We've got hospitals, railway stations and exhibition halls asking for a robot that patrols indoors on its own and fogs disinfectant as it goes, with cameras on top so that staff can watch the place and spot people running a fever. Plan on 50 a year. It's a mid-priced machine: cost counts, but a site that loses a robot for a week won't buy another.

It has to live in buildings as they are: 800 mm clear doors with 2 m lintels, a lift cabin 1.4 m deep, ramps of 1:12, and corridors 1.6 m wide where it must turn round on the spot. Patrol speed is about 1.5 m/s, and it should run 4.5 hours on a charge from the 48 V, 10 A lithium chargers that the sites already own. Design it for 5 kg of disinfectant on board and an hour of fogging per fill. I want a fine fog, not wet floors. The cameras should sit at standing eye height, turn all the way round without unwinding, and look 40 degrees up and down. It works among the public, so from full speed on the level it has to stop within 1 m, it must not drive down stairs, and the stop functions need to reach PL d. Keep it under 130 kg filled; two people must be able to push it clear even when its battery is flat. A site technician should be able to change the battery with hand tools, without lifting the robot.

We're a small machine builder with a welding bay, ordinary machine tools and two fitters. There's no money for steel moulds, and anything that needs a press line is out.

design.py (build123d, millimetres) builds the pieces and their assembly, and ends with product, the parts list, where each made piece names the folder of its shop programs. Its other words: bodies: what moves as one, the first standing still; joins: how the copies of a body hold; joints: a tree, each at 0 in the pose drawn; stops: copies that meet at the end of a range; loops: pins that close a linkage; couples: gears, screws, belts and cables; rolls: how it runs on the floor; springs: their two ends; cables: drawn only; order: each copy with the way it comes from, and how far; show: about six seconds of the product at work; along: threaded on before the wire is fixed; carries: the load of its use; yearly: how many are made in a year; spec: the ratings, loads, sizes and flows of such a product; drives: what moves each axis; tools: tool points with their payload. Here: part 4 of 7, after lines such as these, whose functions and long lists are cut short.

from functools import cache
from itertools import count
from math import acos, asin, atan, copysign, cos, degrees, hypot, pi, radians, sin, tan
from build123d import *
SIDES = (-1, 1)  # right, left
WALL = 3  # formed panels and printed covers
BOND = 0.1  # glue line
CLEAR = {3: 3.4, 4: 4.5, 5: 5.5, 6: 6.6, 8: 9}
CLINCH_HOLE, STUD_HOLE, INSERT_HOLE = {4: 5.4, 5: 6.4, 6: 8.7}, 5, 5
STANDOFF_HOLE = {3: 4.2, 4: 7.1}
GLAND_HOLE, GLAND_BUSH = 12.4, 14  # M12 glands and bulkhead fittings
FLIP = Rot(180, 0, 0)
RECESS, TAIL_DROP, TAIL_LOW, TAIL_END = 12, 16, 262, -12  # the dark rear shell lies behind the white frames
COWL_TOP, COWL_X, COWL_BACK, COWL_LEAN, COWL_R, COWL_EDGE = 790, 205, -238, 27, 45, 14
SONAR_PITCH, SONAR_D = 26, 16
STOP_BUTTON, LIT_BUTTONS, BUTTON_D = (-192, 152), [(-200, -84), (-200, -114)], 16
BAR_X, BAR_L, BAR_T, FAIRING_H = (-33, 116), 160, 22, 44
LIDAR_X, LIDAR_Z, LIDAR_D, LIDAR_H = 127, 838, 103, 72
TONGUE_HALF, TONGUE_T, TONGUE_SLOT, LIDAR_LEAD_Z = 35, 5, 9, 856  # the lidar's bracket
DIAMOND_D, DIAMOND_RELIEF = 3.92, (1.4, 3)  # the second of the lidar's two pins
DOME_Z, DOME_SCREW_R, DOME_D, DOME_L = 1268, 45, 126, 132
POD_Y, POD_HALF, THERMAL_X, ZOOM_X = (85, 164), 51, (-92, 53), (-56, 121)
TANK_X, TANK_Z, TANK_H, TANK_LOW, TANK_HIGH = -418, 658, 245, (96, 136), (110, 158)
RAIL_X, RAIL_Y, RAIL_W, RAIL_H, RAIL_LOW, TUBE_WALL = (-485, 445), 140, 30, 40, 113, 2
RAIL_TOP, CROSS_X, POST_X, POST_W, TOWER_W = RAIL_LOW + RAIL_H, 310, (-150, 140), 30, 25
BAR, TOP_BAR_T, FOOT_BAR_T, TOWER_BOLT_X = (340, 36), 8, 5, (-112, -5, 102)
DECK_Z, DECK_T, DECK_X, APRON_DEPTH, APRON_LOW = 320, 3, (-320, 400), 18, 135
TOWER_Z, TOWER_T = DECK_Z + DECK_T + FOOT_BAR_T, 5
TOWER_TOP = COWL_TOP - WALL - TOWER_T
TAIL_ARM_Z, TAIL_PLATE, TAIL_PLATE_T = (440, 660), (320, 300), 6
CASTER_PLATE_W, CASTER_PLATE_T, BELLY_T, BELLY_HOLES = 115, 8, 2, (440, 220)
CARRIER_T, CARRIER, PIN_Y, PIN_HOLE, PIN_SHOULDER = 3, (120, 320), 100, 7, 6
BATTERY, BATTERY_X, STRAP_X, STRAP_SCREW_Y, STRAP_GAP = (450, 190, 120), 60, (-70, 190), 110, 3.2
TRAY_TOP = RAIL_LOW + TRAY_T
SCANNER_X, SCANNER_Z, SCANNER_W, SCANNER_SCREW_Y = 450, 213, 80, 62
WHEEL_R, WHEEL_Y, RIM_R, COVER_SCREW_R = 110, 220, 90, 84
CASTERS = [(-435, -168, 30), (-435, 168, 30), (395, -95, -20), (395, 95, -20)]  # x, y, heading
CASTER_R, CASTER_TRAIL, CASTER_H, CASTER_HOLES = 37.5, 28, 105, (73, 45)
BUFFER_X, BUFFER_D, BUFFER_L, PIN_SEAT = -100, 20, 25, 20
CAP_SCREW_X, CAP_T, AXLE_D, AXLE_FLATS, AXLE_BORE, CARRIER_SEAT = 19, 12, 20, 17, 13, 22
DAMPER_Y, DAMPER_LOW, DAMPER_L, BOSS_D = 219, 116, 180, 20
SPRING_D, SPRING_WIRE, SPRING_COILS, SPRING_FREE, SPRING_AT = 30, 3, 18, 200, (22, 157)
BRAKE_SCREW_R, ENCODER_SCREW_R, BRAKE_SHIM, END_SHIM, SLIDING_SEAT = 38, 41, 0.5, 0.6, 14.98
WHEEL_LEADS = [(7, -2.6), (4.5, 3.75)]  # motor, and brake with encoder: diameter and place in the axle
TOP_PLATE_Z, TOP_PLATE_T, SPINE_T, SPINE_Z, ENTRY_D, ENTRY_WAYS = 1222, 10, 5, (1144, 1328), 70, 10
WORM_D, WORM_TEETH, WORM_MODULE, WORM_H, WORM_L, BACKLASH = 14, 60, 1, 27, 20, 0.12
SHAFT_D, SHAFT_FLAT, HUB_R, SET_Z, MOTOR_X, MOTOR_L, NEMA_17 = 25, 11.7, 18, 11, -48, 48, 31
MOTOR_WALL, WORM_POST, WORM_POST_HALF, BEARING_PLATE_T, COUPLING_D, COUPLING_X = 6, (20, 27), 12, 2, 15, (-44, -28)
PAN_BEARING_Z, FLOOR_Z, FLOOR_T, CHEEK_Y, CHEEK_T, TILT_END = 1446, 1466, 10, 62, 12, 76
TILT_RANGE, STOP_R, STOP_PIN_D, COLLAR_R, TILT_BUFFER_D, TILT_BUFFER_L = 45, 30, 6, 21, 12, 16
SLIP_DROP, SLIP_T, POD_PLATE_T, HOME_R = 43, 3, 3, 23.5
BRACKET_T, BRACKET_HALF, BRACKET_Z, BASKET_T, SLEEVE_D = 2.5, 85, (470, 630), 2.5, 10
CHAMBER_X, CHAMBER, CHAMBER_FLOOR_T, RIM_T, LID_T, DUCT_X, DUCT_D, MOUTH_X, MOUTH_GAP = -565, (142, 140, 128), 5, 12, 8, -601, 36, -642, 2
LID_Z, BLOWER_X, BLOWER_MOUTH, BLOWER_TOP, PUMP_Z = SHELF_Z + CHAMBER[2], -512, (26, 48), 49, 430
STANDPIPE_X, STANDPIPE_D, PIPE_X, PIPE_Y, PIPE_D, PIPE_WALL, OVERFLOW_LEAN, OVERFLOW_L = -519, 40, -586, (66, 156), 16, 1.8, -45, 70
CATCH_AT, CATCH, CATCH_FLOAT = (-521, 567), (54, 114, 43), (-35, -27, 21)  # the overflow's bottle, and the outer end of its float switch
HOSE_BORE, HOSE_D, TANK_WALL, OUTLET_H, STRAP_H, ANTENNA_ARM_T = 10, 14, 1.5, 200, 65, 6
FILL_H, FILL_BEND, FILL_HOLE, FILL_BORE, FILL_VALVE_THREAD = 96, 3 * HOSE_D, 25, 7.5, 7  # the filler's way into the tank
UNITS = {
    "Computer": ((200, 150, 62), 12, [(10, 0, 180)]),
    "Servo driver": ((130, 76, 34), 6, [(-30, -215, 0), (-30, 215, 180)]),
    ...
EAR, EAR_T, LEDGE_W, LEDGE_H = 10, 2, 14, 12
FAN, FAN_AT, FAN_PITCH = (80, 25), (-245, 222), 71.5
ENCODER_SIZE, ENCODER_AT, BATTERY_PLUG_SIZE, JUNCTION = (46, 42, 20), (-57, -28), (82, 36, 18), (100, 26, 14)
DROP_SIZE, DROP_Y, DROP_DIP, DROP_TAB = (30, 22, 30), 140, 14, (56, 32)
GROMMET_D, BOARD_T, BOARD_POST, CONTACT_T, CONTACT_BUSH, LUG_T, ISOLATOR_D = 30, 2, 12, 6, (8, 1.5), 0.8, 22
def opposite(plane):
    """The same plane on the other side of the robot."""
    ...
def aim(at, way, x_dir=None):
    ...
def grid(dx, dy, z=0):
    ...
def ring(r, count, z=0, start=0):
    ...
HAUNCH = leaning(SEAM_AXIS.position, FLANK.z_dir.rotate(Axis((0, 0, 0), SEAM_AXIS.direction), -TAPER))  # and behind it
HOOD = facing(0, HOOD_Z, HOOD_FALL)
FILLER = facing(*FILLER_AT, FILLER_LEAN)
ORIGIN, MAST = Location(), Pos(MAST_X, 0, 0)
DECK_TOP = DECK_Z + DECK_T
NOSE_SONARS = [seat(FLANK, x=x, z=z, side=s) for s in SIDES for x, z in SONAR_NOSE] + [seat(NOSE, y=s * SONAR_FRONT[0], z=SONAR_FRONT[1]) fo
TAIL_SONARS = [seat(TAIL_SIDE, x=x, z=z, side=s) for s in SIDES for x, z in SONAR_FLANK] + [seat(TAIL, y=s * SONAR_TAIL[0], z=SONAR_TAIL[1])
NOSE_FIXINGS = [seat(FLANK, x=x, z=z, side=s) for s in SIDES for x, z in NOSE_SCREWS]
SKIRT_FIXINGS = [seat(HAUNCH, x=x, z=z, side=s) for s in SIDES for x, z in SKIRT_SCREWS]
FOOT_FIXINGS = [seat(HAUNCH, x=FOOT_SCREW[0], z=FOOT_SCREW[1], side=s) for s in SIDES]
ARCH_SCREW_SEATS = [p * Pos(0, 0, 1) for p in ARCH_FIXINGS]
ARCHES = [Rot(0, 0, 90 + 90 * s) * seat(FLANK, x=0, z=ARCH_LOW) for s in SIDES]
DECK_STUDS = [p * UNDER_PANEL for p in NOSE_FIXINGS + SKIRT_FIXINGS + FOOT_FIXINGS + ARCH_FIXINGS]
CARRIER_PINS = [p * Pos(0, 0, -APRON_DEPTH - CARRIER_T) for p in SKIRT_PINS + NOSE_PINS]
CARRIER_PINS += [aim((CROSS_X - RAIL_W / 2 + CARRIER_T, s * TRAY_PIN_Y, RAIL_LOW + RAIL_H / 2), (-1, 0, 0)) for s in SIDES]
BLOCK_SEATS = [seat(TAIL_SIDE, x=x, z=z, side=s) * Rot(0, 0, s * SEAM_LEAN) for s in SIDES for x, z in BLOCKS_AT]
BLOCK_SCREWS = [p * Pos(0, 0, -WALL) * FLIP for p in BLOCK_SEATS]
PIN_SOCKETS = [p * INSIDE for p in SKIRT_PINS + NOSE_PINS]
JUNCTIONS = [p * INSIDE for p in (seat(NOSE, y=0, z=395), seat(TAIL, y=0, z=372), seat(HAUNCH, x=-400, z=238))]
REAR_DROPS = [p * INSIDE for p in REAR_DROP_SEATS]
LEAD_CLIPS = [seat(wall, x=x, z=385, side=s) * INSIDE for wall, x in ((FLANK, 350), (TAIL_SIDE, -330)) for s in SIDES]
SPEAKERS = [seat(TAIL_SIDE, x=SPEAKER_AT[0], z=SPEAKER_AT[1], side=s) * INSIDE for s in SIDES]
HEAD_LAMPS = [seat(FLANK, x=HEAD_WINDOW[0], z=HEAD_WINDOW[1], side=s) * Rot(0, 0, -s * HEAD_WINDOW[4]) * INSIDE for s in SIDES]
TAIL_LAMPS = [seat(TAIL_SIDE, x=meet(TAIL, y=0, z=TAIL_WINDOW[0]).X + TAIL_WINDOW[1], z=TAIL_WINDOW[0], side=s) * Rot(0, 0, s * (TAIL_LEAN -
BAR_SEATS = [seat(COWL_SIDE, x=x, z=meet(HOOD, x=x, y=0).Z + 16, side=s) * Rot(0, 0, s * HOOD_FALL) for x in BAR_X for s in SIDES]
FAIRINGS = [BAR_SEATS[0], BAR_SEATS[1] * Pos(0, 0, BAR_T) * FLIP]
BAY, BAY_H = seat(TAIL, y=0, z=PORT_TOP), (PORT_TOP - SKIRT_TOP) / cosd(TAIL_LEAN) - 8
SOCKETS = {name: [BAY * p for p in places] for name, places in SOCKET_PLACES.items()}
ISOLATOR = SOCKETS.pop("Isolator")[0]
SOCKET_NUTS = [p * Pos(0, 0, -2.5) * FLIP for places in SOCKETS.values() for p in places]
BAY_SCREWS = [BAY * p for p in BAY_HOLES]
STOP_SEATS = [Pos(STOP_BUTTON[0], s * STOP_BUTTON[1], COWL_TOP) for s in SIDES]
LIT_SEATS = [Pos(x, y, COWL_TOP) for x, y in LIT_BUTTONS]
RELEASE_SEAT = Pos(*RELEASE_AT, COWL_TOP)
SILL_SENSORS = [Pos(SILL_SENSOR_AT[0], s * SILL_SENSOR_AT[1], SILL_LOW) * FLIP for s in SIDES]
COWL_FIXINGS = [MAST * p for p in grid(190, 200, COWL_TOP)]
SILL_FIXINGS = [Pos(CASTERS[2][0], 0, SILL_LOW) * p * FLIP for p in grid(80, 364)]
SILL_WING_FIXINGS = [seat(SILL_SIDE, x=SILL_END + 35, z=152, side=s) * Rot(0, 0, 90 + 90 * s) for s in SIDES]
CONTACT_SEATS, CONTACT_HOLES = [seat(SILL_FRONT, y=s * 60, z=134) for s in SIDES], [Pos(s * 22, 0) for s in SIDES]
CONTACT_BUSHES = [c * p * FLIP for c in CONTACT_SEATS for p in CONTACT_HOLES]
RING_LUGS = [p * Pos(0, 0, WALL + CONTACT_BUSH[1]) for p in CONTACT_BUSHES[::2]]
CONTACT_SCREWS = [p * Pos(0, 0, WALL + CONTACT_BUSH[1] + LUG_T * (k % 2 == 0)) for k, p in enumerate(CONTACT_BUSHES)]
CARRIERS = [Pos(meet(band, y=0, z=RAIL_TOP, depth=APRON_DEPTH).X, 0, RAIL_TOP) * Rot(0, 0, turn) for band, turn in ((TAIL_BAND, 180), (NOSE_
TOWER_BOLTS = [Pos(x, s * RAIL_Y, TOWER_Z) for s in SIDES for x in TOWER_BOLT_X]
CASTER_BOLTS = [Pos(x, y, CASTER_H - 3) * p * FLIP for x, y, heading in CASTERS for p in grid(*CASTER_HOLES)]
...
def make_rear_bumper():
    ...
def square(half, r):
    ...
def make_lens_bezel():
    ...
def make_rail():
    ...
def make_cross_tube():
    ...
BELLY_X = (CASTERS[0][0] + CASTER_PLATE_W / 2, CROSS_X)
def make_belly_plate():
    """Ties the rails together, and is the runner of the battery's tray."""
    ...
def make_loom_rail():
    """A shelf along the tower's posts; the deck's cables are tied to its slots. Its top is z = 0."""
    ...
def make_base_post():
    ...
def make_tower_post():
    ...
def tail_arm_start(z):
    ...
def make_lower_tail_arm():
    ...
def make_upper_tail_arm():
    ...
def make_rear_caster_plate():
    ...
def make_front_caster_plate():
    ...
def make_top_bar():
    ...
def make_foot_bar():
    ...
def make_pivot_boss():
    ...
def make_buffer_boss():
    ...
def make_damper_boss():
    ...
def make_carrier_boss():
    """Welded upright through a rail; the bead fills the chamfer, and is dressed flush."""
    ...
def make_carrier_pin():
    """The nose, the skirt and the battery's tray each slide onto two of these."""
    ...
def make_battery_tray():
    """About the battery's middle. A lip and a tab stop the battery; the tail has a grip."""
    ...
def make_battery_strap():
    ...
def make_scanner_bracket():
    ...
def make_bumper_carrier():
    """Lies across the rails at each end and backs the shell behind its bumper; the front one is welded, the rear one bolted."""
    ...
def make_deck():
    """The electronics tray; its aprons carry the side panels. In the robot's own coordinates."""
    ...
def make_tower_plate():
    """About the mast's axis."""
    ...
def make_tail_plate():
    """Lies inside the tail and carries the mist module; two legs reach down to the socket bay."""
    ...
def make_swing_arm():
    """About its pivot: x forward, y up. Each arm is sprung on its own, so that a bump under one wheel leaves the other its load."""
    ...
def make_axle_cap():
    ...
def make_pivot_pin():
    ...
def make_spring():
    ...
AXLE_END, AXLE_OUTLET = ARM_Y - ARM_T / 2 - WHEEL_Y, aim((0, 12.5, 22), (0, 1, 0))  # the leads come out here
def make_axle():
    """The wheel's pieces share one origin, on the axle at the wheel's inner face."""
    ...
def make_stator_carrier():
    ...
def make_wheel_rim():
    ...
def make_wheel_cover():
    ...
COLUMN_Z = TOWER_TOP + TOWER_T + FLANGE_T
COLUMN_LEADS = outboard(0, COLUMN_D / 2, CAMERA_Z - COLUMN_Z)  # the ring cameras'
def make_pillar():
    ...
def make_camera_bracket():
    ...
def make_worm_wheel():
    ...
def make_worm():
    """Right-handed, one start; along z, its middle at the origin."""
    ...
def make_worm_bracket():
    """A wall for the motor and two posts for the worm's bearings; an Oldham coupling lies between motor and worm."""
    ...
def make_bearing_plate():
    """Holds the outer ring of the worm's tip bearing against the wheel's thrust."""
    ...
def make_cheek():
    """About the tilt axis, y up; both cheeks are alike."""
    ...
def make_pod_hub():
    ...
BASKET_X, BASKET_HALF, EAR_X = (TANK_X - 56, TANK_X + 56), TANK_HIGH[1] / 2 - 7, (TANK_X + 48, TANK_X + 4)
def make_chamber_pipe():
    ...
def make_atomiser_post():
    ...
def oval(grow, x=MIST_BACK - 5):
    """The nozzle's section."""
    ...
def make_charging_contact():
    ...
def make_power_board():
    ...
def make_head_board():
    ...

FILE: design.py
# Standard parts

STANDARD = {
    "Caster bolt": "ISO4762 M8x12", "Tray bolt": "ISO4762 M8x12", "Carrier bolt": "ISO4762 M8x14", "Frame nut": "CLINCH M5", "Pivot bolt": "ISO4762 M8x70", "Cap bolt": "ISO4762 M8x25", "Tower bolt": "ISO4762 M8x16", "Mast bolt": "ISO4762 M8x16",
    "Pillar bolt": "ISO4762 M8x25", "Base bolt": "ISO4762 M8x25", "Tray stud": "STUD M5x14", "Tray nut": "ISO7040 M5", "Scanner foot screw": "ISO4762 M5x8", "Scanner screw": "ISO4762 M4x8",
    "Cover screw": "ISO7380 M4x10", "Coil screw": "ISO4762 M4x12", "Disc screw": "ISO4762 M4x10", "Encoder screw": "ISO4762 M3x6", "Unit screw": "ISO4762 M4x8",
    "Fan screw": "ISO4762 M4x35", "Deck nut": "CLINCH M4", "Bay screw": "ISO7380 M4x10", "Lidar dowel": "ISO2338 4x10",
    "Bearing plate screw": "ISO4762 M3x8", "Video screw": "ISO4762 M4x10", "Lid insert": "INSERT M4x8",
    "Deck standoff": "STANDOFF M4x18", "Board standoff": "STANDOFF M3x12", "Board screw": "ISO7380 M3x8",
    "Nose screw": "ISO7380 M4x10", "Skirt screw": "ISO7380 M4x10", "Frame screw": "ISO7380 M4x10", "Arch screw": "ISO7380 M4x10", "Cowl screw": "ISO7380 M4x8",
    "Sill screw": "ISO7380 M4x10", "Wing screw": "TAPPING 2.9x9.5", "Contact screw": "ISO7380 M4x10", "Block screw": "TAPPING 2.9x9.5", "Foot screw": "TAPPING 3.5x16", "Lidar screw": "ISO7380 M6x12",
    "Camera foot screw": "ISO7380 M4x8", "Camera screw": "ISO7380 M3x8", "Neck side screw": "ISO7380 M4x10", "Neck rear screw": "ISO7380 M4x8", "Dome screw": "ISO7380 M4x10",
    "Motor screw": "ISO4762 M3x10", "Drive screw": "ISO4762 M4x16", "Home screw": "ISO7380 M3x8", "Drive dowel": "ISO2338 3x12", "Cheek dowel": "ISO2338 3x12",
    "Worm set screw": "ISO4026 M3x5", "Hub set screw": "ISO4026 M5x6", "Stop pin": "ISO2338 6x20", "Home magnet": "MAGNET 4x3", "Pedestal screw": "ISO4762 M5x25", "Slip foot screw": "ISO7380 M4x8",
    "Slip ring screw": "ISO7380 M3x6", "Floor screw": "ISO4762 M4x16", "Cheek screw": "ISO4762 M5x20", "Head cover screw": "ISO7380 M4x10", "Pod hub screw": "ISO4762 M3x20",
    "Pod camera screw": "ISO7380 M3x8", "Pod screw": "ISO7380 M3x6", "Shield screw": "TAPPING 3.5x9.5", "Bracket bolt": "ISO4762 M6x12", "Module bolt": "ISO4762 M6x12",
    "Bracket nut": "CLINCH M6", "Mist shell screw": "ISO7380 M4x8", "Chassis screw": "ISO7380 M4x8", "Chamber screw": "ISO7380 M4x10",
    "Lid screw": "ISO7380 M4x16", "Atomiser screw": "TAPPING 3.5x13", "Mist side screw": "ISO7380 M4x16", "Float nut": "ISO4035 M8", "Knob nut": "ISO4035 M10x0.75",
}
LOCKS = {  # liquid lock in metal; a dry patch where it would craze the plastic under the head
    **dict.fromkeys((
        "Caster bolt", "Tray bolt", "Pivot bolt", "Cap bolt", "Arm stop screw", "Lower eye screw", "Upper eye screw", "Cover screw", "Disc screw", "Coil screw",
        "Encoder screw", "Carrier bolt", "Lidar screw", "Bearing plate screw", "Video screw", "Scanner foot screw", "Scanner screw", "Unit screw",
        "Tower bolt", "Mast bolt", "Pillar bolt", "Base bolt", "Camera foot screw",
        "Camera screw", "Pedestal screw", "Drive screw", "Motor screw", "Home screw", "Worm set screw", "Hub set screw", "Tilt stop screw", "Slip foot screw",
        "Slip ring screw", "Floor screw", "Cheek screw", "Pod hub screw", "Pod camera screw", "Chassis screw"), "thread lock"),
    **dict.fromkeys((
        "Nose screw", "Skirt screw", "Frame screw", "Arch screw", "Cowl screw", "Sill screw", "Contact screw", "Board screw", "Fan screw", "Bay screw", "Neck side screw",
        "Neck rear screw", "Dome screw", "Head cover screw", "Pod screw", "Bracket bolt", "Module bolt", "Mist shell screw", "Chamber screw", "Lid screw"), "nylon patch"),
}
CAP_HEAD, BUTTON_HEAD = {3: 5.5, 4: 7, 5: 8.5, 6: 10, 8: 13}, {3: 5.7, 4: 7.6, 6: 10.5}
BEARINGS = {6004: (20, 27, 42, 12), 6002: (15, 20.4, 32, 9), 6805: (25, 28.8, 37, 7), 6800: (10, 12.9, 19, 5), 688: (8, 10.6, 16, 5)}  # bore, inner ring, outside, width


def sleeve(bore, d, low, high):
    return turned((bore / 2, low), (d / 2, low), (d / 2, high), (bore / 2, high))


def nut(d, flats, high):
    with BuildPart() as part:
        with BuildSketch():
            RegularPolygon(flats / 2, 6, major_radius=False)
            Circle(d / 2, mode=Mode.SUBTRACT)
        extrude(amount=high)
    return part.part


@cache
def standard(name):
    kind, size = STANDARD[name].split()
    d, length = (*map(float, size.lstrip("M").split("x")), 0)[:2]
    shank = [(0, -length), (d / 2, -length), (d / 2, 0)]
    if kind in ("ISO2338", "MAGNET", "STUD"):
        return sleeve(0, d, 0, length)
    if kind == "ISO4026":
        return sleeve(0, d, -length, 0)
    if kind == "ISO4035":
        return nut(d, {8: 13, 10: 16}[d], d / 2)
    if kind == "ISO7040":
        return nut(d, 8, 6.2)
    if kind == "INSERT":
        return sleeve(d, INSERT_HOLE, -length, 0)
    if kind == "STANDOFF":
        return sleeve(d, STANDOFF_HOLE[d], 0, length)
    if kind == "CLINCH":
        r, (body, high) = CLINCH_HOLE[d] / 2, {4: (3.95, 2), 5: (4.35, 2), 6: (5.5, 4)}[d]
        return turned((d / 2, -0.9), (r, -0.9), (r, 0), (body, 0), (body, high), (d / 2, high))
    if kind == "TAPPING":
        return turned((0, -length), (d / 2, 0.8 * d - length), (d / 2, 0), (0.94 * d, 0), (0.94 * d, 0.48 * d), (0.63 * d, 0.83 * d), (0, 0.83 * d))
    if kind == "ISO7380":
        return turned(*shank, (BUTTON_HEAD[d] / 2, 0), (BUTTON_HEAD[d] / 2, 0.1 * d), (0.4 * d, 0.55 * d), (0, 0.55 * d))
    return turned(*shank, (CAP_HEAD[d] / 2, 0), (CAP_HEAD[d] / 2, d), (0, d))


@cache
def inner_ring(number):
    bore, split, d, width = BEARINGS[number]
    return sleeve(bore, split, 0, width)


@cache
def outer_ring(number):
    bore, split, d, width = BEARINGS[number]
    return sleeve(split + 0.5, d, 0, width)


# Bought units

def lip_seal(shaft, d, width):
    r = shaft / 2
    return turned((r, 0), (d / 2, 0), (d / 2, width), (d / 2 - 1.2, width), (d / 2 - 1.2, 1.5), (r + 1.2, 1.5), (r + 1.2, width - 1), (r, width - 1))


def grommet(hole, t=WALL):
    r = hole / 2
    return turned((r - 2, -t - 1.5), (r + 1, -t - 1.5), (r + 1, -t), (r, -t), (r, 0), (r + 2.5, 0), (r + 2.5, 1.5), (r - 2, 1.5))


def make_axle_grommet():
    with BuildPart() as part:
        boss([Pos(0, 0, AXLE_END)], AXLE_BORE + 0.8, 10)
        for d, x in WHEEL_LEADS:
            drill([Pos(x, 0, AXLE_END + 10)], d, 10)
    return part.part


def make_cable_entry():
    """Its membranes grip each of the mast's cables."""
    r = ENTRY_D / 2
    with BuildPart() as part:
        spin([(0, -TOWER_T), (r + 0.2, -TOWER_T), (r + 0.2, 0), (r + 4, 0), (r + 4, 4), (0, 4)])
        drill([p * Pos(0, 0, 4) for p in ENTRY_HOLES], 5, TOWER_T + 4)
    return part.part


def shoulder_screw(d, length):
    """ISO 7379; the shoulder seats on z = 0."""
    stud, stud_length, head, high = {6: (5, 9.5, 10, 4.5), 10: (8, 13, 16, 7)}[d]
    return turned((0, -stud_length), (stud / 2, -stud_length), (stud / 2, 0), (d / 2, 0), (d / 2, length), (head / 2, length), (head / 2, length + high), (0, length + high))


def make_caster_top():
    """About the swivel's axis at the floor."""
    with BuildPart() as part:
        extrude(Plane.XY.offset(CASTER_H) * pad(95, 65, 6), -3)
        spin([(6.1, 94), (27, 94), (29, 96), (29, CASTER_H - 3), (9.1, CASTER_H - 3), (9.1, 97.95), (6.1, 97.95)])
        drill(grid(*CASTER_HOLES, CASTER_H), CLEAR[8], 3)
    return part.part


def make_caster_fork():
    x, z = -CASTER_TRAIL, CASTER_R
    with BuildPart() as part:
        spin([(0, 87), (29, 87), (29, 92), (27, 93.95), (6, 93.95), (6, 98), (9, 98), (9, 101.9), (0, 101.9)])
        for s in SIDES:
            extrude(Plane.XZ.offset(s * 14) * outline([(23, 90), (-23, 90), (x - 14, z + 8, 20), (x - 10, z - 12, 9), (x + 12, z - 12, 12), (23, 72, 20)]), s * 3)
        with Locations(Pos(x, 0, z) * Rot(90, 0, 0)):
            Cylinder(4, 34)
        boss(outboard(x, 17, z), 13, 5)
    return part.part


def make_damper_rod():
    """From the lower eye, up along the damper."""
    with BuildPart() as part:
        seat_z = SPRING_AT[0]
        spin([(0, 6), (4.5, 6), (4.5, seat_z - 3), (16, seat_z - 3), (16, seat_z), (11.5, seat_z), (11.5, seat_z + 4), (3, seat_z + 4), (3, 114), (7.5, 114), (7.5, 120), (0, 120)])
        extrude(Plane.XZ * disc(16), 5.75, both=True)
        extrude(Plane.XZ * disc(10.05), 6, both=True, mode=Mode.SUBTRACT)
    return part.part


def make_damper_body():
    with BuildPart() as part:
        spin([(3.03, 67), (10, 67), (10, DAMPER_L - 15), (4.5, DAMPER_L - 15), (4.5, DAMPER_L - 6), (0, DAMPER_L - 6), (0, 160), (7.55, 160), (7.55, 74), (3.03, 74)])
        extrude(Plane.XZ * disc(16, (0, DAMPER_L)), 5.75, both=True)
        extrude(Plane.XZ * disc(10.05, (0, DAMPER_L)), 6, both=True, mode=Mode.SUBTRACT)
    return part.part


def make_stator():
    with BuildPart() as part:
        spin([(50, 17), (69.5, 17), (69.5, 41), (50, 41)])
        for p in ring(60.5, 18, 29):  # a coil on each tooth
            with Locations(p):
                Box(12, 15, 29)
        drill(ring(69, 18, 41, 10), 3, 24)
    return part.part


def brake_half(low, high):
    """The air gap of 0.2 is gauged from the bearing's face before the stator goes in, and set by the shims under the coil.
    The brake's springs push the wheel inboard: the end shim behind the cover's bearing bears that, and leaves 0.05 of end play at most."""
    with BuildPart() as part:
        spin([(29, low), (46, low), (46, high), (29, high)])
        drill([p * Pos(0, 0, high) for p in BRAKE_HOLES], 4, high - low)
    return part.part


def make_read_head():
    with BuildPart() as part:
        block((-46, -21), (-5, 5), (36, 38))
        block((-33, -21), (-5, 5), (38, 41))
        drill([ENCODER_HOLE * Pos(0, 0, 38)], CLEAR[3], 2)
    return part.part


def make_o_ring():
    """Stretched into the cover's groove."""
    with BuildPart() as part:
        with Locations((0, 0, 47.5)):
            Torus(77.4, 0.75)
    return part.part


def make_strap_pad():
    with BuildPart() as part:
        extrude(pad(24, 150), -4)
    return part.part


def make_battery():
    with BuildPart() as part:
        extrude(pad(*BATTERY[:2], 5), BATTERY[2])
    return part.part


def make_battery_plug():
    """Both halves, mated."""
    length, width, height = BATTERY_PLUG_SIZE
    with BuildPart() as part:
        extrude(pad(length, width, 3), height)
        extrude(pad(length - 20, 20, 3, (0, width / 2 + 6)), 2)
        drill([BATTERY_PLUG.inverse() * p for p in TRAY_NUTS[4:]], CLEAR[5], 2)
    return part.part


def make_scanner():
    with BuildPart() as part:
        extrude(pad(SCANNER_W, SCANNER_W, 6), 50)
        spin([(0, 50), (32, 50), (35, 85), (36, 85), (36, 95), (0, 95)])
        drill(SCANNER_HOLES, 4, 8)
    return part.part


def eared(size):
    """A housing with an ear at each end, screwed from above."""
    length, width, height = size
    extrude(pad(length, width, 3), height)
    extrude(pad(length + 2 * EAR, width - 8, 2), EAR_T)
    drill(ear_holes(size), CLEAR[4], EAR_T)


@cache
def unit(name):
    length, width, height = size = UNITS[name][0] if name in UNITS else ENCODER_SIZE
    with BuildPart() as part:
        eared(size)
        block((-length / 2, length / 2), (-width / 2, LEDGE_W - width / 2), (height - LEDGE_H, height), Mode.SUBTRACT)  # the ledge with its sockets
        if name == "Computer" or name.startswith(("Converter", "Servo")):  # cooling fins
            for y in range(LEDGE_W + 10 - width // 2, width // 2 - 6, 10):
                block((-length / 2, length / 2), (y - 2.5, y + 2.5), (height - 8, height), Mode.SUBTRACT)
    return part.part


def make_fan():
    side, height = FAN
    with BuildPart() as part:
        extrude(pad(side, side, 3), height)
        drill([FLIP], side - 4, height)
        boss([ORIGIN], 34, height)
        for k in range(7):
            with Locations(Rot(0, 0, 360 * k / 7) * Pos(27, 0, height / 2) * Rot(50, 0, 0)):
                Box(24, 20, 1.5)
        drill(FAN_HOLES, CLEAR[4], height)
    return part.part


def make_drop_sensor():
    with BuildPart() as part:
        eared(DROP_SIZE)
        extrude(Plane.XY.offset(DROP_SIZE[2]) * pad(22, 10, 5), -1, mode=Mode.SUBTRACT)  # its window
    return part.part


@cache
def rear_drop_sensor():
    """Bonded by its face inside the skirt, behind a window."""
    with BuildPart() as part:
        extrude(pad(*DROP_SIZE[:2], 3), DROP_SIZE[2])
        extrude(pad(22, 10, 5), 1, mode=Mode.SUBTRACT)
    return part.part


def make_lead_clip():
    with BuildPart() as part:
        extrude(pad(24, 20, 2), 2)
        extrude(Plane.YZ * disc(16, (0, 9)), 4, both=True)
        extrude(Plane.YZ * disc(13, (0, 9)), 4, both=True, mode=Mode.SUBTRACT)
    return part.part


def make_ring_lug():
    with BuildPart() as part:
        extrude(pad(17, 9, 4.5, (4, 0)), LUG_T)
        boss([aim((8, 0, 2.6), (1, 0, 0))], 5, 9)
        drill([FLIP], 4.3, LUG_T)
    return part.part


@cache
def twin_sonar():
    with BuildPart() as part:
        extrude(pad(2 * SONAR_PITCH, SONAR_PITCH, SONAR_PITCH), 2)
        probes = [Pos(s * SONAR_PITCH / 2, 0) for s in SIDES]
        boss(probes, 21, 4)
        boss([p * FLIP for p in probes], SONAR_D - 0.2, 12)
        drill([p * Pos(0, 0, 4) for p in probes], 15, 0.8)
    return part.part


def make_floor_sensor():
    with BuildPart() as part:
        extrude(pad(26, 10, 5), 2.5)
        boss([FLIP], 7.9, 14)
    return part.part


def lamp(length, width, height):
    with BuildPart() as part:
        extrude(pad(length, width, 4), height)
        chamfer(part.edges().group_by(Axis.Z)[-1], 2.5)
    return part.part


def panel_device(*head, d=BUTTON_D, depth=26):
    """A head on the panel's face, on a threaded bush."""
    return turned((0, -depth), (d / 2 - 1, -depth), (d / 2 - 1, -10), (d / 2, -10), (d / 2, 0), *head, (0, head[-1][1]))


def make_socket():
    with BuildPart() as part:
        add(panel_device((13, 0), (13, 3), (11.5, 3), (11.5, 17), (10, 19)))
        block((-4, 4), (-17, 17), (13, 17))  # the cap's tab and hinge
    return part.part


def make_isolator():
    """Its bush comes through the panel from behind."""
    r = ISOLATOR_D / 2
    return turned((0, -40), (19, -40), (19, -2.5), (r, -2.5), (r, 7), (8, 7), (8, 14), (4, 14), (4, 0), (0, 0))


def make_isolator_key():
    with BuildPart() as part:
        boss([ORIGIN], 7.95, 14)
        extrude(Plane.XY.offset(14) * pad(32, 8, 4, angle=50), 22)
    return part.part


def make_ring_camera():
    with BuildPart() as part:
        extrude(pad(38, 38, 3), 8)
        spin([(0, 8), (7, 8), (7, 24), (10, 25), (10, 31), (0, 31)])  # M12 lens
        drill(CAMERA_HOLES, 3, 8)
    return part.part


def make_lidar_base():
    with BuildPart() as part:
        spin([(0, 0), (LIDAR_D / 2 - 1, 0), (LIDAR_D / 2, 1), (LIDAR_D / 2, 16), (5.05, 16), (5.05, 11), (0, 11)])
        drill([FLIP], 6, 9)
        drill([p * FLIP for p in LIDAR_PINS], 4, 5.5)
    return part.part


def make_diamond_pin():
    """Relieved along the line to the round dowel, so that it only keeps the lidar from turning."""
    waist, tip = DIAMOND_RELIEF
    with BuildPart() as part:
        add(sleeve(0, DIAMOND_D, TONGUE_T, 2 * TONGUE_T))
        extrude(outline([(waist, 0), (0, tip), (-waist, 0), (0, -tip)]), 2 * TONGUE_T, mode=Mode.INTERSECT)
        add(sleeve(0, 4, 0, TONGUE_T))
    return part.part


def make_dome_camera():
    with BuildPart() as part:
        spin([(0, 0), (DOME_D / 2, 0), (DOME_D / 2, 8), (52, 44, 6), (46, 48), (47, 52), (46.7, 70), (45.7, 71), (46.7, 72), (46, DOME_L - 22, 24), (30, DOME_L), (25.2, DOME_L), (25.2, DOME_L - 2), (0, DOME_L - 2)])
        drill([FLIP * Rot(0, 0, 180) * p for p in DOME_HOLES], 4, 9)
    return part.part


def make_stepper():
    """The NEMA 17 face is z = 0."""
    with BuildPart() as part:
        extrude(square(21, 4), -MOTOR_L)
        boss([ORIGIN], 22, 2)
        spin([(0, 2 - MOTOR_L), (2.53, 2 - MOTOR_L), (2.53, 9.9 - MOTOR_L), (12.7, 9.9 - MOTOR_L), (12.7, -9.9), (2.53, -9.9), (2.53, 1), (7.5, 1), (7.5, 2), (0, 2)], Mode.SUBTRACT)
        drill(grid(NEMA_17, NEMA_17), 3, 5)
    return part.part


def make_stepper_rotor():
    with BuildPart() as part:
        spin([(0, 3 - MOTOR_L), (2.5, 3 - MOTOR_L), (2.5, 10 - MOTOR_L), (12.5, 10 - MOTOR_L), (12.5, -10), (2.5, -10), (2.5, 11), (0, 11)])
        block((-3, -2), (-3, 3), (4, 11), Mode.SUBTRACT)
    return part.part


def make_coupling():
    """Two hubs and the disc that floats between them, drawn as one."""
    with BuildPart() as part:
        add(sleeve(5.02, COUPLING_D, *COUPLING_X))
        drill([p * Pos(0, 0, 1) for p in COUPLING_SETS], 3, 6.5)
    return part.part


def make_home_switch():
    with BuildPart() as part:
        block((-5, 5), (20.5, 41.5), (0, 3))
        block((-4, 4), (20.5, 28), (0, WORM_H - 6.5))
        drill([HOME_SCREW * Pos(0, 0, 3)], CLEAR[3], 3)
    return part.part


def make_slip_ring():
    with BuildPart() as part:
        spin([(4.05, 0), (22, 0), (22, 2.4), (11, 2.4), (11, 28), (0, 28), (0, 24.1), (6.1, 24.1), (6.1, 3.9), (4.05, 3.9)])
        drill([p * Pos(0, 0, 2.4) for p in SLIP_HOLES], CLEAR[3], 2.4)
    return part.part


def pod_camera(k):
    side, x, length = PODS[k]
    at = POD_CAMERAS[k].position
    with BuildPart() as part:
        block((at.X - length / 2, at.X + length / 2), (side * (POD_Y[0] + POD_PLATE_T), at.Y + side * 25), (-25, 25))
        boss([aim((at.X + length / 2, at.Y, 0), (1, 0, 0))], 40, 5)
        drill(POD_CAMERA_SCREWS[2 * k:2 * k + 2], 3, POD_PLATE_T + 8)
    return part.part


def make_blower():
    """On two feet, with its outlet under the standpipe."""
    top = BLOWER_TOP
    with BuildPart() as part:
        extrude(Plane.XY.offset(10) * outline([(-48, -46, 14), (48, -46, 34), (48, 44, 10), (27, 44), (27, top), (-27, top), (-27, 44), (-48, 44, 18)]), 33)
        boss([p * FLIP for p in BLOWER_HOLES], 10, 12)
        drill([Pos(0, -4, 43)], 62, 30)
        block((-24, 24), (0, top), (14, 40), Mode.SUBTRACT)
        drill(BLOWER_HOLES, 4, 9)
    return part.part


def make_pump():
    with BuildPart() as part:
        extrude(pad(62, 30, 6), 8)
        extrude(pad(38, 36, 8), 46)
        boss([aim((s * 10, 17, 34), (0, 1, 0)) for s in SIDES], 12, 13)
        drill(PUMP_HOLES, 4, 8)
    return part.part


def make_atomiser_driver():
    with BuildPart() as part:
        extrude(pad(*FOG_DRIVER_SIZE[:2], 3), FOG_DRIVER_SIZE[2])
        drill(FOG_DRIVER_HOLES, 4, 9)
    return part.part


def make_atomiser():
    with BuildPart() as part:
        extrude(pad(70, 98, 6), 25)
        extrude(Plane.XY.offset(16) * pad(12, 120, 4), 2)
        drill(ATOMISER_HOLES, CLEAR[4], 2)
        drill([Pos(x, y, 25) for x in (-16, 16) for y in (-31, 0, 31)], 20, 4)
    return part.part


def bulkhead(bore, *head):
    """A fitting with an M12 bush; the flange that carries its seal lies on z = 0."""
    return turned((bore / 2, -GLAND_BUSH), (6, -GLAND_BUSH), (6, 0), (8.5, 0), (8.5, 3), *head, (bore / 2, head[-1][1]))


def pipe_fitting():
    """A body whose socket takes the end of a 16 mm pipe."""
    spin([(PIPE_D / 2, -12), (11, -12), (11, 0), (13, 0), (13, 20), (0, 20), (0, 0), (PIPE_D / 2, 0)])


def make_drain_valve():
    with BuildPart() as part:
        pipe_fitting()
        boss([SPOUT], 14, 32)
        drill([SPOUT * Pos(0, 0, 32)], 10, 20)
        block((-6, 30), (-19, -12), (5, 11))  # the lever, shut
    return part.part


def make_overflow_elbow():
    with BuildPart() as part:
        pipe_fitting()
        boss([SPOUT], HOSE_BORE, 28)
        drill([FLIP], PIPE_D - 2 * PIPE_WALL, 14)
        drill([SPOUT * Pos(0, 0, 28)], 7, 28)
    return part.part


def make_duckbill():
    with BuildPart() as part:
        spin([(3.5, -12), (HOSE_BORE / 2, -12), (HOSE_BORE / 2, 0), (HOSE_D / 2, 0), (HOSE_D / 2, 8), (0, 8), (0, 4), (3.5, 4)])
        loft([Plane.XY.offset(8) * disc(HOSE_D), Plane.XY.offset(24) * pad(HOSE_D, 2, 1)])
    return part.part


def make_catch_bottle():
    """The duckbill hangs in its mouth; a float switch stands in its front wall."""
    (length, height, depth), t = CATCH, TANK_WALL
    with BuildPart() as part:
        block((-length / 2, length / 2), (-height / 2, height / 2), (BOND, depth))
        block((t - length / 2, length / 2 - t), (t - height / 2, height), (BOND + t, depth - t), Mode.SUBTRACT)
        boss([aim(CATCH_FLOAT, (1, 0, 0))], 10, 34)
    return part.part


def float_switch(level):
    """Hangs from the lid, with its float at that level."""
    mid = level - CHAMBER[2] - LID_T
    return turned((0, mid - 10), (11, mid - 10), (11, mid + 10), (4, mid + 10), (4, -LID_T - 4), (7, -LID_T - 4), (7, -LID_T), (4, -LID_T), (4, 8), (0, 8))


def make_fill_hose():
    """From the filler neck, in one bend, to the barb in the tank's rear wall."""
    neck, barb = FILLER.offset(-23), Plane(FILL).offset(4)
    corner = Axis(neck.origin, neck.z_dir).intersect(Plane(barb.origin, z_dir=barb.y_dir))
    with BuildPart() as part:
        with BuildLine():
            FilletPolyline(neck.origin, corner, barb.origin, radius=FILL_BEND)
        with BuildSketch(neck):
            Circle(HOSE_D / 2)
            Circle(HOSE_BORE / 2, mode=Mode.SUBTRACT)
        sweep()
    return part.part


def make_fill_valve():
    """Screws onto the fill barb inside the tank. Its flap keeps a tank that is topped up above the filler neck from running back."""
    r, socket = FILL_BORE / 2, -FILL_VALVE_THREAD
    return turned((6, socket), (9, socket), (9, 16), (7, 16), (7, 4), (r, 4), (r, 0), (6, 0))  # the flap on its seat is left out


def make_nozzle_seal():
    with BuildPart() as part:
        extrude(oval(2.8, MOUTH_X + 2), -8)
        extrude(oval(-0.2, MOUTH_X + 2), -8, mode=Mode.SUBTRACT)
    return part.part


def make_tank_strap():
    """Goes round the tank and the basket's ears."""
    box, ear = tank_section(STRAP_H + 15).bounding_box(), BASKET_HALF + 2 * BASKET_T
    half = [(box.max.X, box.max.Y - 16), *[(x - TANK_X, ear) for x in EAR_X], (box.min.X, box.max.Y - 0.5, 16)]
    with BuildPart() as part:
        with BuildSketch(Plane.XY.offset(STRAP_H)):
            inside = outline([*half, *[(p[0], -p[1], *p[2:]) for p in half[::-1]]])
            add(inside)
            offset(amount=2)
            add(inside, mode=Mode.SUBTRACT)
        extrude(amount=20)
    return part.part


def make_filler_cap():
    with BuildPart() as part:
        spin([(22, 3), (32, 3), (32, 20, 5), (20, 25), (0, 25), (0, 16), (22, 16)])
        drill(ring(34, 12, 25), 8, 22)  # finger grips
    return part.part


def tank_section(z, inset=0):
    return Plane.XY.offset(z) * pad(*[low + (high - low) * z / TANK_H - 2 * inset for low, high in zip(TANK_LOW, TANK_HIGH)], 16 - inset)


def make_tank():
    with BuildPart() as part:
        loft([tank_section(0), tank_section(TANK_H)])
        loft([tank_section(TANK_WALL, TANK_WALL), tank_section(TANK_H, TANK_WALL)], mode=Mode.SUBTRACT)
        drill([TANK_OUTLET, TANK_SWITCH, TANK_INLET], GLAND_HOLE, 5, 5)  # drilled for the tube union, the float switch and the fill barb
    return part.part


def make_tank_lid():
    with BuildPart() as part:
        extrude(tank_section(TANK_H, -3), 6)
        extrude(tank_section(TANK_H, -3), -8)
        for s in SIDES:  # latches
            block((s * TANK_HIGH[0] / 2, s * (TANK_HIGH[0] / 2 + 5)), (-35, 35), (TANK_H - 20, TANK_H + 3))
            block((-25, 25), (s * TANK_HIGH[1] / 2, s * (TANK_HIGH[1] / 2 + 5)), (TANK_H - 20, TANK_H + 3))
        extrude(tank_section(TANK_H), -20, mode=Mode.SUBTRACT)
        extrude(Pos(0, 0, 6) * tank_section(TANK_H, 6), -3, mode=Mode.SUBTRACT)
        drill([Pos(0, 0, TANK_H + 6)], 2, 6)  # vent
    return part.part


if __name__ == "__main__":
    rail, cross_tube, base_post, tower_post, top_bar, foot_bar = make_rail(), make_cross_tube(), make_base_post(), make_tower_post(), make_top_bar(), make_foot_bar()
    lower_arm, upper_arm, carrier, strap = make_lower_tail_arm(), make_upper_tail_arm(), make_bumper_carrier(), make_battery_strap()
    pivot_boss, buffer_boss, damper_boss, pivot_pin = make_pivot_boss(), make_buffer_boss(), make_damper_boss(), make_pivot_pin()
    carrier_boss, carrier_pin, pin_socket, loom_rail, bar_fairing = make_carrier_boss(), make_carrier_pin(), make_pin_socket(), make_loom_rail(), make_bar_fairing()
    bearing_plate, chamber_pipe, atomiser_post = make_bearing_plate(), make_chamber_pipe(), make_atomiser_post()
    arm, axle_cap, spring, axle, stator_carrier, rim, cover = make_swing_arm(), make_axle_cap(), make_spring(), make_axle(), make_stator_carrier(), make_wheel_rim(), make_wheel_cover()
    arch_cover, frame_block, sill_block, bezel, camera_bracket, pillar = make_arch_cover(), make_frame_block(), make_sill_block(), make_lens_bezel(), make_camera_bracket(), make_pillar()
    worm, worm_wheel, worm_bracket, cheek, pod_hub, contact = make_worm(), make_worm_wheel(), make_worm_bracket(), make_cheek(), make_pod_hub(), make_charging_contact()

    caster_top, caster_fork = make_caster_top(), make_caster_fork()
    caster_core = turned((4.05, -13.8), (10, -13.8), (10, -8), (26, -8), (26, -12), (30, -12), (30, 12), (26, 12), (26, 8), (10, 8), (10, 13.8), (4.05, 13.8))
    caster_tread = turned((30, -13), (CASTER_R, -13, 5), (CASTER_R, 13, 5), (30, 13))
    bush, arm_buffer, tilt_buffer = turned((8, -12), (10, -12), (10, 0), (12, 0), (12, 2), (8, 2)), sleeve(10, BUFFER_D, 0, BUFFER_L), sleeve(6, TILT_BUFFER_D, 0, TILT_BUFFER_L)
    damper_rod, damper_body, spring_collar = make_damper_rod(), make_damper_body(), sleeve(20, 32, SPRING_AT[1], SPRING_AT[1] + 7.4)
    eye_screw, arm_stop, tilt_stop = shoulder_screw(10, 12), shoulder_screw(10, BUFFER_L), shoulder_screw(6, TILT_BUFFER_L)
    tyre = turned((RIM_R, 3), (WHEEL_R, 3, 12), (WHEEL_R, 51, 12), (RIM_R, 51))
    stator, magnets, brake_coil, brake_disc = make_stator(), sleeve(140.4, 155.9, 17, 41), brake_half(19, 31 - BRAKE_SHIM), brake_half(13, 18.8)
    encoder_ring, read_head, o_ring, axle_seal = sleeve(44, 56, 41.5, 44.5), make_read_head(), make_o_ring(), lip_seal(AXLE_D, 35, 5)
    hub_grommet, strap_pad = sleeve(7, 10, 0, POD_Y[0] + POD_PLATE_T - TILT_END), make_strap_pad()
    axle_grommet, lead_bush, brake_shim, end_shim = make_axle_grommet(), sleeve(7.8, 9, -7, 0), sleeve(4.1, 8, 0, BRAKE_SHIM), sleeve(15.2, 20, 44.5 - END_SHIM, 44.5)
    fan, fan_filter, drop_sensor, junction, lead_clip = make_fan(), sleeve(0, 84, 0, 6), make_drop_sensor(), lamp(*JUNCTION), make_lead_clip()
    cable_entry, frame_seal, coupling, ring_lug = make_cable_entry(), make_frame_seal(), make_coupling(), make_ring_lug()
    contact_bush = turned((2.15, 0), (CONTACT_BUSH[0] / 2, 0), (CONTACT_BUSH[0] / 2, WALL), (6, WALL), (6, WALL + CONTACT_BUSH[1]), (2.15, WALL + CONTACT_BUSH[1]))

    deck_grommet, small_grommet, panel_nut, crush_sleeve = grommet(GROMMET_D), grommet(14), nut(BUTTON_D, 19, 3), sleeve(6.4, SLEEVE_D, -WALL, 0)
    speaker = turned((45, 0), (48, 0), (48, 3), (28, 20), (28, 34), (0, 34), (0, 10), (12, 13), (45, 1.5))
    floor_sensor, head_lamp, tail_lamp, light_bar = make_floor_sensor(), lamp(60, 20, 8), lamp(122, 22, 8), lamp(BAR_L - 2, 24, BAR_T)
    socket, lit_button = make_socket(), panel_device((11, 0), (11, 5), (9, 6), (9, 9), (8, 10))
    stop_button = panel_device((12, 0), (12, 7), (8, 7), (8, 11), (14, 11), (14, 17), (11, 20), depth=32)
    ring_camera, bezel_glass, window = make_ring_camera(), sleeve(0, 30, -4, -2), sleeve(0, 50, 0, 2)
    stepper, stepper_rotor, home_switch, tilt_seal = make_stepper(), make_stepper_rotor(), make_home_switch(), lip_seal(SHAFT_D, 32, 4)
    gland, tube_union = bulkhead(5, (6, 3), (6, 5.5), (8, 5.5), (8, 17), (6, 22)), bulkhead(6, (6.5, 3), (6.5, 16), (5, 16), (5, 18))
    gland_nut, hose_clip = nut(12, 17, 5), sleeve(HOSE_D - 0.6, HOSE_D + 1.4, 0, 6)
    well_nut = turned((2, -16), (4, -16), (4, -11), (4.6, -9), (4.15, -8), (4.15, -5), (5.5, -5), (5.5, -WALL), (2.2, -WALL), (2.2, -11), (2, -11))

    assembly = Compound(children=[
        *[Pos(RAIL_X[0], s * RAIL_Y, RAIL_LOW + RAIL_H / 2) * rail for s in SIDES],  # Rail
        Pos(CROSS_X, RAIL_W / 2 - RAIL_Y, RAIL_LOW + RAIL_H / 2) * Rot(0, 0, 90) * cross_tube,  # Cross tube-1
        Pos(sum(BELLY_X) / 2, 0, RAIL_LOW - BELLY_T) * make_belly_plate(),  # Belly plate-1
        *[Pos(x, y, RAIL_TOP) * UPRIGHT * base_post for x, y in POSTS],  # Base post
        *[Pos(0, s * RAIL_Y, DECK_Z - TOP_BAR_T) * top_bar for s in SIDES],  # Top bar
        Pos(CASTERS[0][0], 0, CASTER_H) * make_rear_caster_plate(),  # Rear caster plate-1
        Pos(CASTERS[2][0], 0, CASTER_H) * make_front_caster_plate(),  # Front caster plate-1
        *[p * carrier for p in CARRIERS],  # Bumper carrier
        *[p * pivot_boss for p in PIVOTS],  # Pivot boss
        *[p * buffer_boss for p in BUFFERS],  # Buffer boss
        *[p * damper_boss for p in UPPER_EYES],  # Damper boss
        *[p * carrier_boss for p in CARRIER_BOSSES],  # Carrier boss
        *[p * standard("Carrier bolt") for p in CARRIER_BOLTS],  # Carrier bolt, thread lock
        *[p * carrier_pin for p in CARRIER_PINS],  # Carrier pin

        *[Pos(x, y, 0) * caster_top for x, y, heading in CASTERS],  # Caster top
        *[p * caster_fork for p in FORKS],  # Caster fork
        *[p * caster_core for p in ROLLERS],  # Caster wheel
        *[p * caster_tread for p in ROLLERS],  # Caster tread
        *[p * standard("Caster bolt") for p in CASTER_BOLTS],  # Caster bolt, thread lock

        *[p * arm for p in ARMS],  # Swing arm
        *[p * bush for p in BUSHES],  # Pivot bush
        *[p * pivot_pin for p in PIVOTS],  # Pivot pin
        *[p * standard("Pivot bolt") for p in PIVOT_BOLTS],  # Pivot bolt, thread lock
        *[p * arm_buffer for p in BUFFERS],  # Arm buffer
        *[p * arm_stop for p in BUFFERS],  # Arm stop screw, thread lock
        *[p * axle_cap for p in AXLE_CAPS],  # Axle cap
        *[p * standard("Cap bolt") for p in CAP_BOLTS],  # Cap bolt, thread lock
        *[p * damper_rod for p in DAMPERS],  # Damper rod
        *[p * damper_body for p in DAMPERS],  # Damper body
        *[p * spring_collar for p in DAMPERS],  # Spring collar
        *[p * Pos(0, 0, SPRING_AT[0]) * spring for p in DAMPERS],  # Spring
        *[p * eye_screw for p in LOWER_EYES],  # Lower eye screw, thread lock
        *[p * eye_screw for p in UPPER_EYES],  # Upper eye screw, thread lock

        *[p * axle for p in HUBS],  # Axle
        *[p * axle_grommet for p in HUBS],  # Axle grommet
        *[p * AXLE_OUTLET * lead_bush for p in HUBS],  # Lead bush
        *[p * stator_carrier for p in HUBS],  # Stator carrier
        *[p * stator for p in HUBS],  # Hub stator
        *[p * brake_coil for p in HUBS],  # Brake coil
        *[p * brake_shim for p in BRAKE_SHIMS],  # Brake shim
        *[p * standard("Coil screw") for p in COIL_SCREWS],  # Coil screw, thread lock
        *[p * read_head for p in HUBS],  # Encoder head
        *[p * standard("Encoder screw") for p in ENCODER_SCREWS],  # Encoder screw, thread lock
        *[p * rim for p in HUBS],  # Wheel rim
        *[p * tyre for p in HUBS],  # Tyre
        *[p * magnets for p in HUBS],  # Magnet ring
        *[p * brake_disc for p in HUBS],  # Brake disc
        *[p * standard("Disc screw") for p in DISC_SCREWS],  # Disc screw, thread lock
        *[p * Pos(0, 0, -5) * axle_seal for p in HUBS],  # Axle seal
        *[p * Pos(0, 0, 1) * inner_ring(6004) for p in HUBS],  # Rim bearing inner
        *[p * Pos(0, 0, 1) * outer_ring(6004) for p in HUBS],  # Rim bearing outer
        *[p * Pos(0, 0, 44.5) * inner_ring(6002) for p in HUBS],  # Cover bearing inner
        *[p * Pos(0, 0, 44.5) * outer_ring(6002) for p in HUBS],  # Cover bearing outer
        *[p * end_shim for p in HUBS],  # End shim
        *[p * cover for p in HUBS],  # Wheel cover
        *[p * encoder_ring for p in HUBS],  # Encoder ring
        *[p * o_ring for p in HUBS],  # Cover O-ring
        *[p * standard("Cover screw") for p in COVER_SCREWS],  # Cover screw, thread lock

        TRAY * make_battery_tray(),  # Battery tray-1
        *[p * standard("Tray bolt") for p in TRAY_BOLTS],  # Tray bolt, thread lock
        *[p * standard("Tray stud") for p in TRAY_STUDS],  # Tray stud
        Pos(BATTERY_X, 0, TRAY_TOP) * make_battery(),  # Battery-1
        BATTERY_PLUG * make_battery_plug(),  # Battery plug-1
        *[Pos(x, 0, TRAY_TOP + BATTERY[2] + STRAP_GAP) * strap_pad for x in STRAP_X],  # Strap pad
        *[Pos(x, 0, TRAY_TOP) * strap for x in STRAP_X],  # Battery strap
        *[p * standard("Tray nut") for p in TRAY_NUTS],  # Tray nut
        *[p * standard("Frame nut") for p in FRAME_NUTS],  # Frame nut
        Pos(SCANNER_X, 0, RAIL_TOP + CARRIER_T) * make_scanner_bracket(),  # Scanner bracket-1
        SCANNER * make_scanner(),  # Low scanner-1
        *[p * standard("Scanner screw") for p in SCANNER_SCREWS],  # Scanner screw, thread lock
        *[p * standard("Scanner foot screw") for p in SCANNER_FEET],  # Scanner foot screw, thread lock

        ORIGIN * make_deck(),  # Deck-1
        *[p * standard("Deck standoff") for p in DECK_STUDS],  # Deck standoff
        *[p * deck_grommet for p in DECK_GROMMETS],  # Deck grommet
        *[p * unit("Computer") for p in UNIT_PLACES["Computer"]],  # Computer
        *[p * unit("Servo driver") for p in UNIT_PLACES["Servo driver"]],  # Servo driver
        *[p * unit("Converter 24 V") for p in UNIT_PLACES["Converter 24 V"]],  # Converter 24 V
        *[p * unit("Converter 12 V") for p in UNIT_PLACES["Converter 12 V"]],  # Converter 12 V
        *[p * unit("Converter 5 V") for p in UNIT_PLACES["Converter 5 V"]],  # Converter 5 V
        *[p * unit("Network switch") for p in UNIT_PLACES["Network switch"]],  # Network switch
        *[p * unit("Radio router") for p in UNIT_PLACES["Radio router"]],  # Radio router
        *[p * unit("Inertial sensor") for p in UNIT_PLACES["Inertial sensor"]],  # Inertial sensor
        *[p * unit("Audio amplifier") for p in UNIT_PLACES["Audio amplifier"]],  # Audio amplifier
        *[p * unit("Contactor") for p in UNIT_PLACES["Contactor"]],  # Contactor
        *[p * unit("Fuse box") for p in UNIT_PLACES["Fuse box"]],  # Fuse box
        *[p * unit("Charge relay") for p in UNIT_PLACES["Charge relay"]],  # Charge relay
        *[p * unit("Safety relay") for p in UNIT_PLACES["Safety relay"]],  # Safety relay
        *[p * unit("Brake release") for p in UNIT_PLACES["Brake release"]],  # Brake release
        *[p * unit("Shell plug") for p in UNIT_PLACES["Shell plug"]],  # Shell plug
        *[p * drop_sensor for p in DROP_SENSORS],  # Drop sensor
        *[p * fan for p in FANS],  # Fan
        *[p * Pos(0, 0, -DECK_T) * FLIP * fan_filter for p in FANS],  # Fan filter
        *[p * standard("Fan screw") for p in FAN_SCREWS],  # Fan screw, nylon patch
        *[p * standard("Deck nut") for p in DECK_NUTS],  # Deck nut
        *[p * standard("Unit screw") for p in UNIT_SCREWS],  # Unit screw, thread lock
        BOARDS[0] * make_power_board(),  # Power board-1
        BOARDS[1] * make_head_board(),  # Head board-1
        *[p * standard("Board standoff") for p in BOARD_POSTS],  # Board standoff
        *[p * standard("Board screw") for p in BOARD_SCREWS],  # Board screw, nylon patch

        *[Pos(0, s * RAIL_Y, DECK_TOP) * foot_bar for s in SIDES],  # Foot bar
        *[Pos(x, y, TOWER_Z) * UPRIGHT * tower_post for x, y in POSTS],  # Tower post
        MAST * Pos(0, 0, TOWER_TOP) * make_tower_plate(),  # Tower plate-1
        *[Pos(tail_arm_start(TAIL_ARM_Z[0]), s * RAIL_Y, TAIL_ARM_Z[0]) * lower_arm for s in SIDES],  # Lower tail arm
        *[Pos(tail_arm_start(TAIL_ARM_Z[1]), s * RAIL_Y, TAIL_ARM_Z[1]) * upper_arm for s in SIDES],  # Upper tail arm
        TAIL_PLATE_SEAT * make_tail_plate(),  # Tail plate-1
        *[p * loom_rail for p in LOOM_RAILS],  # Loom rail
        *[p * cable_entry for p in CABLE_ENTRIES],  # Cable entry
        *[p * standard("Tower bolt") for p in TOWER_BOLTS],  # Tower bolt, thread lock

        HOOD.location * make_cowl(),  # Cowl-1
        *[p * standard("Cowl screw") for p in COWL_FIXINGS],  # Cowl screw, nylon patch
        *[p * stop_button for p in STOP_SEATS],  # Stop button
        LIT_SEATS[0] * lit_button,  # Reset button-1
        LIT_SEATS[1] * lit_button,  # Start button-1
        RELEASE_SEAT * lit_button,  # Release button-1
        RELEASE_SEAT * make_release_guard(),  # Release guard-1
        *[p * panel_nut for p in PANEL_NUTS],  # Panel nut
        *[p * light_bar for p in BAR_SEATS[:2]],  # Red light bar
        *[p * light_bar for p in BAR_SEATS[2:]],  # Blue light bar
        *[p * bar_fairing for p in FAIRINGS],  # Bar fairing
        ORIGIN * make_hood_seal(),  # Hood seal-1
        *[p * frame_seal for p in frame_seals()[0]],  # Frame seal
        HOOD.offset(-TAIL_DROP).location * make_cowl_seal(),  # Cowl seal-1
        MAST * Pos(0, 0, COWL_TOP) * make_mast_seal(),  # Mast seal-1

        ORIGIN * make_front_shell(),  # Front shell-1
        ORIGIN * make_right_head_lens(),  # Right head lens-1
        ORIGIN * make_left_head_lens(),  # Left head lens-1
        *[p * head_lamp for p in HEAD_LAMPS],  # Head lamp
        *[p * twin_sonar() for p in NOSE_SONARS],  # Nose sonar
        *[p * standard("Nose screw") for p in NOSE_FIXINGS],  # Nose screw, nylon patch
        *[p * pin_socket for p in PIN_SOCKETS],  # Pin socket
        *[p * junction for p in JUNCTIONS],  # Junction box
        *[p * lead_clip for p in LEAD_CLIPS],  # Lead clip
        ORIGIN * make_sill(),  # Sill-1
        *[p * contact for p in CONTACT_SEATS],  # Charging contact
        *[p * contact_bush for p in CONTACT_BUSHES],  # Contact bush
        *[p * ring_lug for p in RING_LUGS],  # Ring lug
        *[p * standard("Contact screw") for p in CONTACT_SCREWS],  # Contact screw, nylon patch
        *[p * standard("Sill screw") for p in SILL_FIXINGS],  # Sill screw, nylon patch
        *[p * sill_block for p in SILL_WING_FIXINGS],  # Sill block
        *[p * standard("Wing screw") for p in SILL_WING_FIXINGS],  # Wing screw
        ORIGIN * make_rear_shell(),  # Rear shell-1
        HAUNCH.location * make_right_frame(),  # Right frame-1
        opposite(HAUNCH).location * make_left_frame(),  # Left frame-1
        ORIGIN * make_right_fin_liner(),  # Right fin liner-1
        ORIGIN * make_left_fin_liner(),  # Left fin liner-1
        *[p * frame_block for p in BLOCK_SEATS],  # Frame block
        *[p * standard("Block screw") for p in BLOCK_SCREWS],  # Block screw
        *[p * standard("Frame screw") for p in FOOT_FIXINGS],  # Frame screw, nylon patch
        ORIGIN * make_right_tail_lens(),  # Right tail lens-1
        ORIGIN * make_left_tail_lens(),  # Left tail lens-1
        *[p * tail_lamp for p in TAIL_LAMPS],  # Tail lamp
        *[p * speaker for p in SPEAKERS],  # Speaker
        *[p * twin_sonar() for p in TAIL_SONARS],  # Tail sonar
        BAY * make_socket_bay(),  # Socket bay-1
        *[p * standard("Bay screw") for p in BAY_SCREWS],  # Bay screw, nylon patch
        *[p * socket for p in SOCKETS["Blue socket"]],  # Blue socket
        ISOLATOR * make_isolator(),  # Isolator-1
        ISOLATOR * sleeve(ISOLATOR_D, 28, 0, 5),  # Isolator nut-1
        ISOLATOR * make_isolator_key(),  # Isolator key-1
        *[p * socket for p in SOCKETS["Black socket"]],  # Black socket
        *[p * socket for p in SOCKETS["Green socket"]],  # Green socket
        *[p * panel_nut for p in SOCKET_NUTS],  # Socket nut
        *[p * gland for p in (*TAIL_LEADS, LID_GLAND)],  # Cable gland
        *[p * gland_nut for p in GLAND_NUTS],  # Gland nut
        *[MAST * Pos(0, 0, COLUMN_Z) * p * Pos(0, 0, -0.3) * small_grommet for p in COLUMN_LEADS],  # Column grommet
        ORIGIN * make_skirt(),  # Skirt-1
        *[p * floor_sensor for p in cliff_seats() + SILL_SENSORS],  # Floor sensor
        *[p * rear_drop_sensor() for p in REAR_DROPS],  # Rear drop sensor
        *[p * standard("Skirt screw") for p in SKIRT_FIXINGS],  # Skirt screw, nylon patch
        *[p * arch_cover for p in ARCHES],  # Arch cover
        *[p * standard("Arch screw") for p in ARCH_SCREW_SEATS],  # Arch screw, nylon patch
        ORIGIN * make_front_bumper(),  # Front bumper-1
        ORIGIN * make_rear_bumper(),  # Rear bumper-1
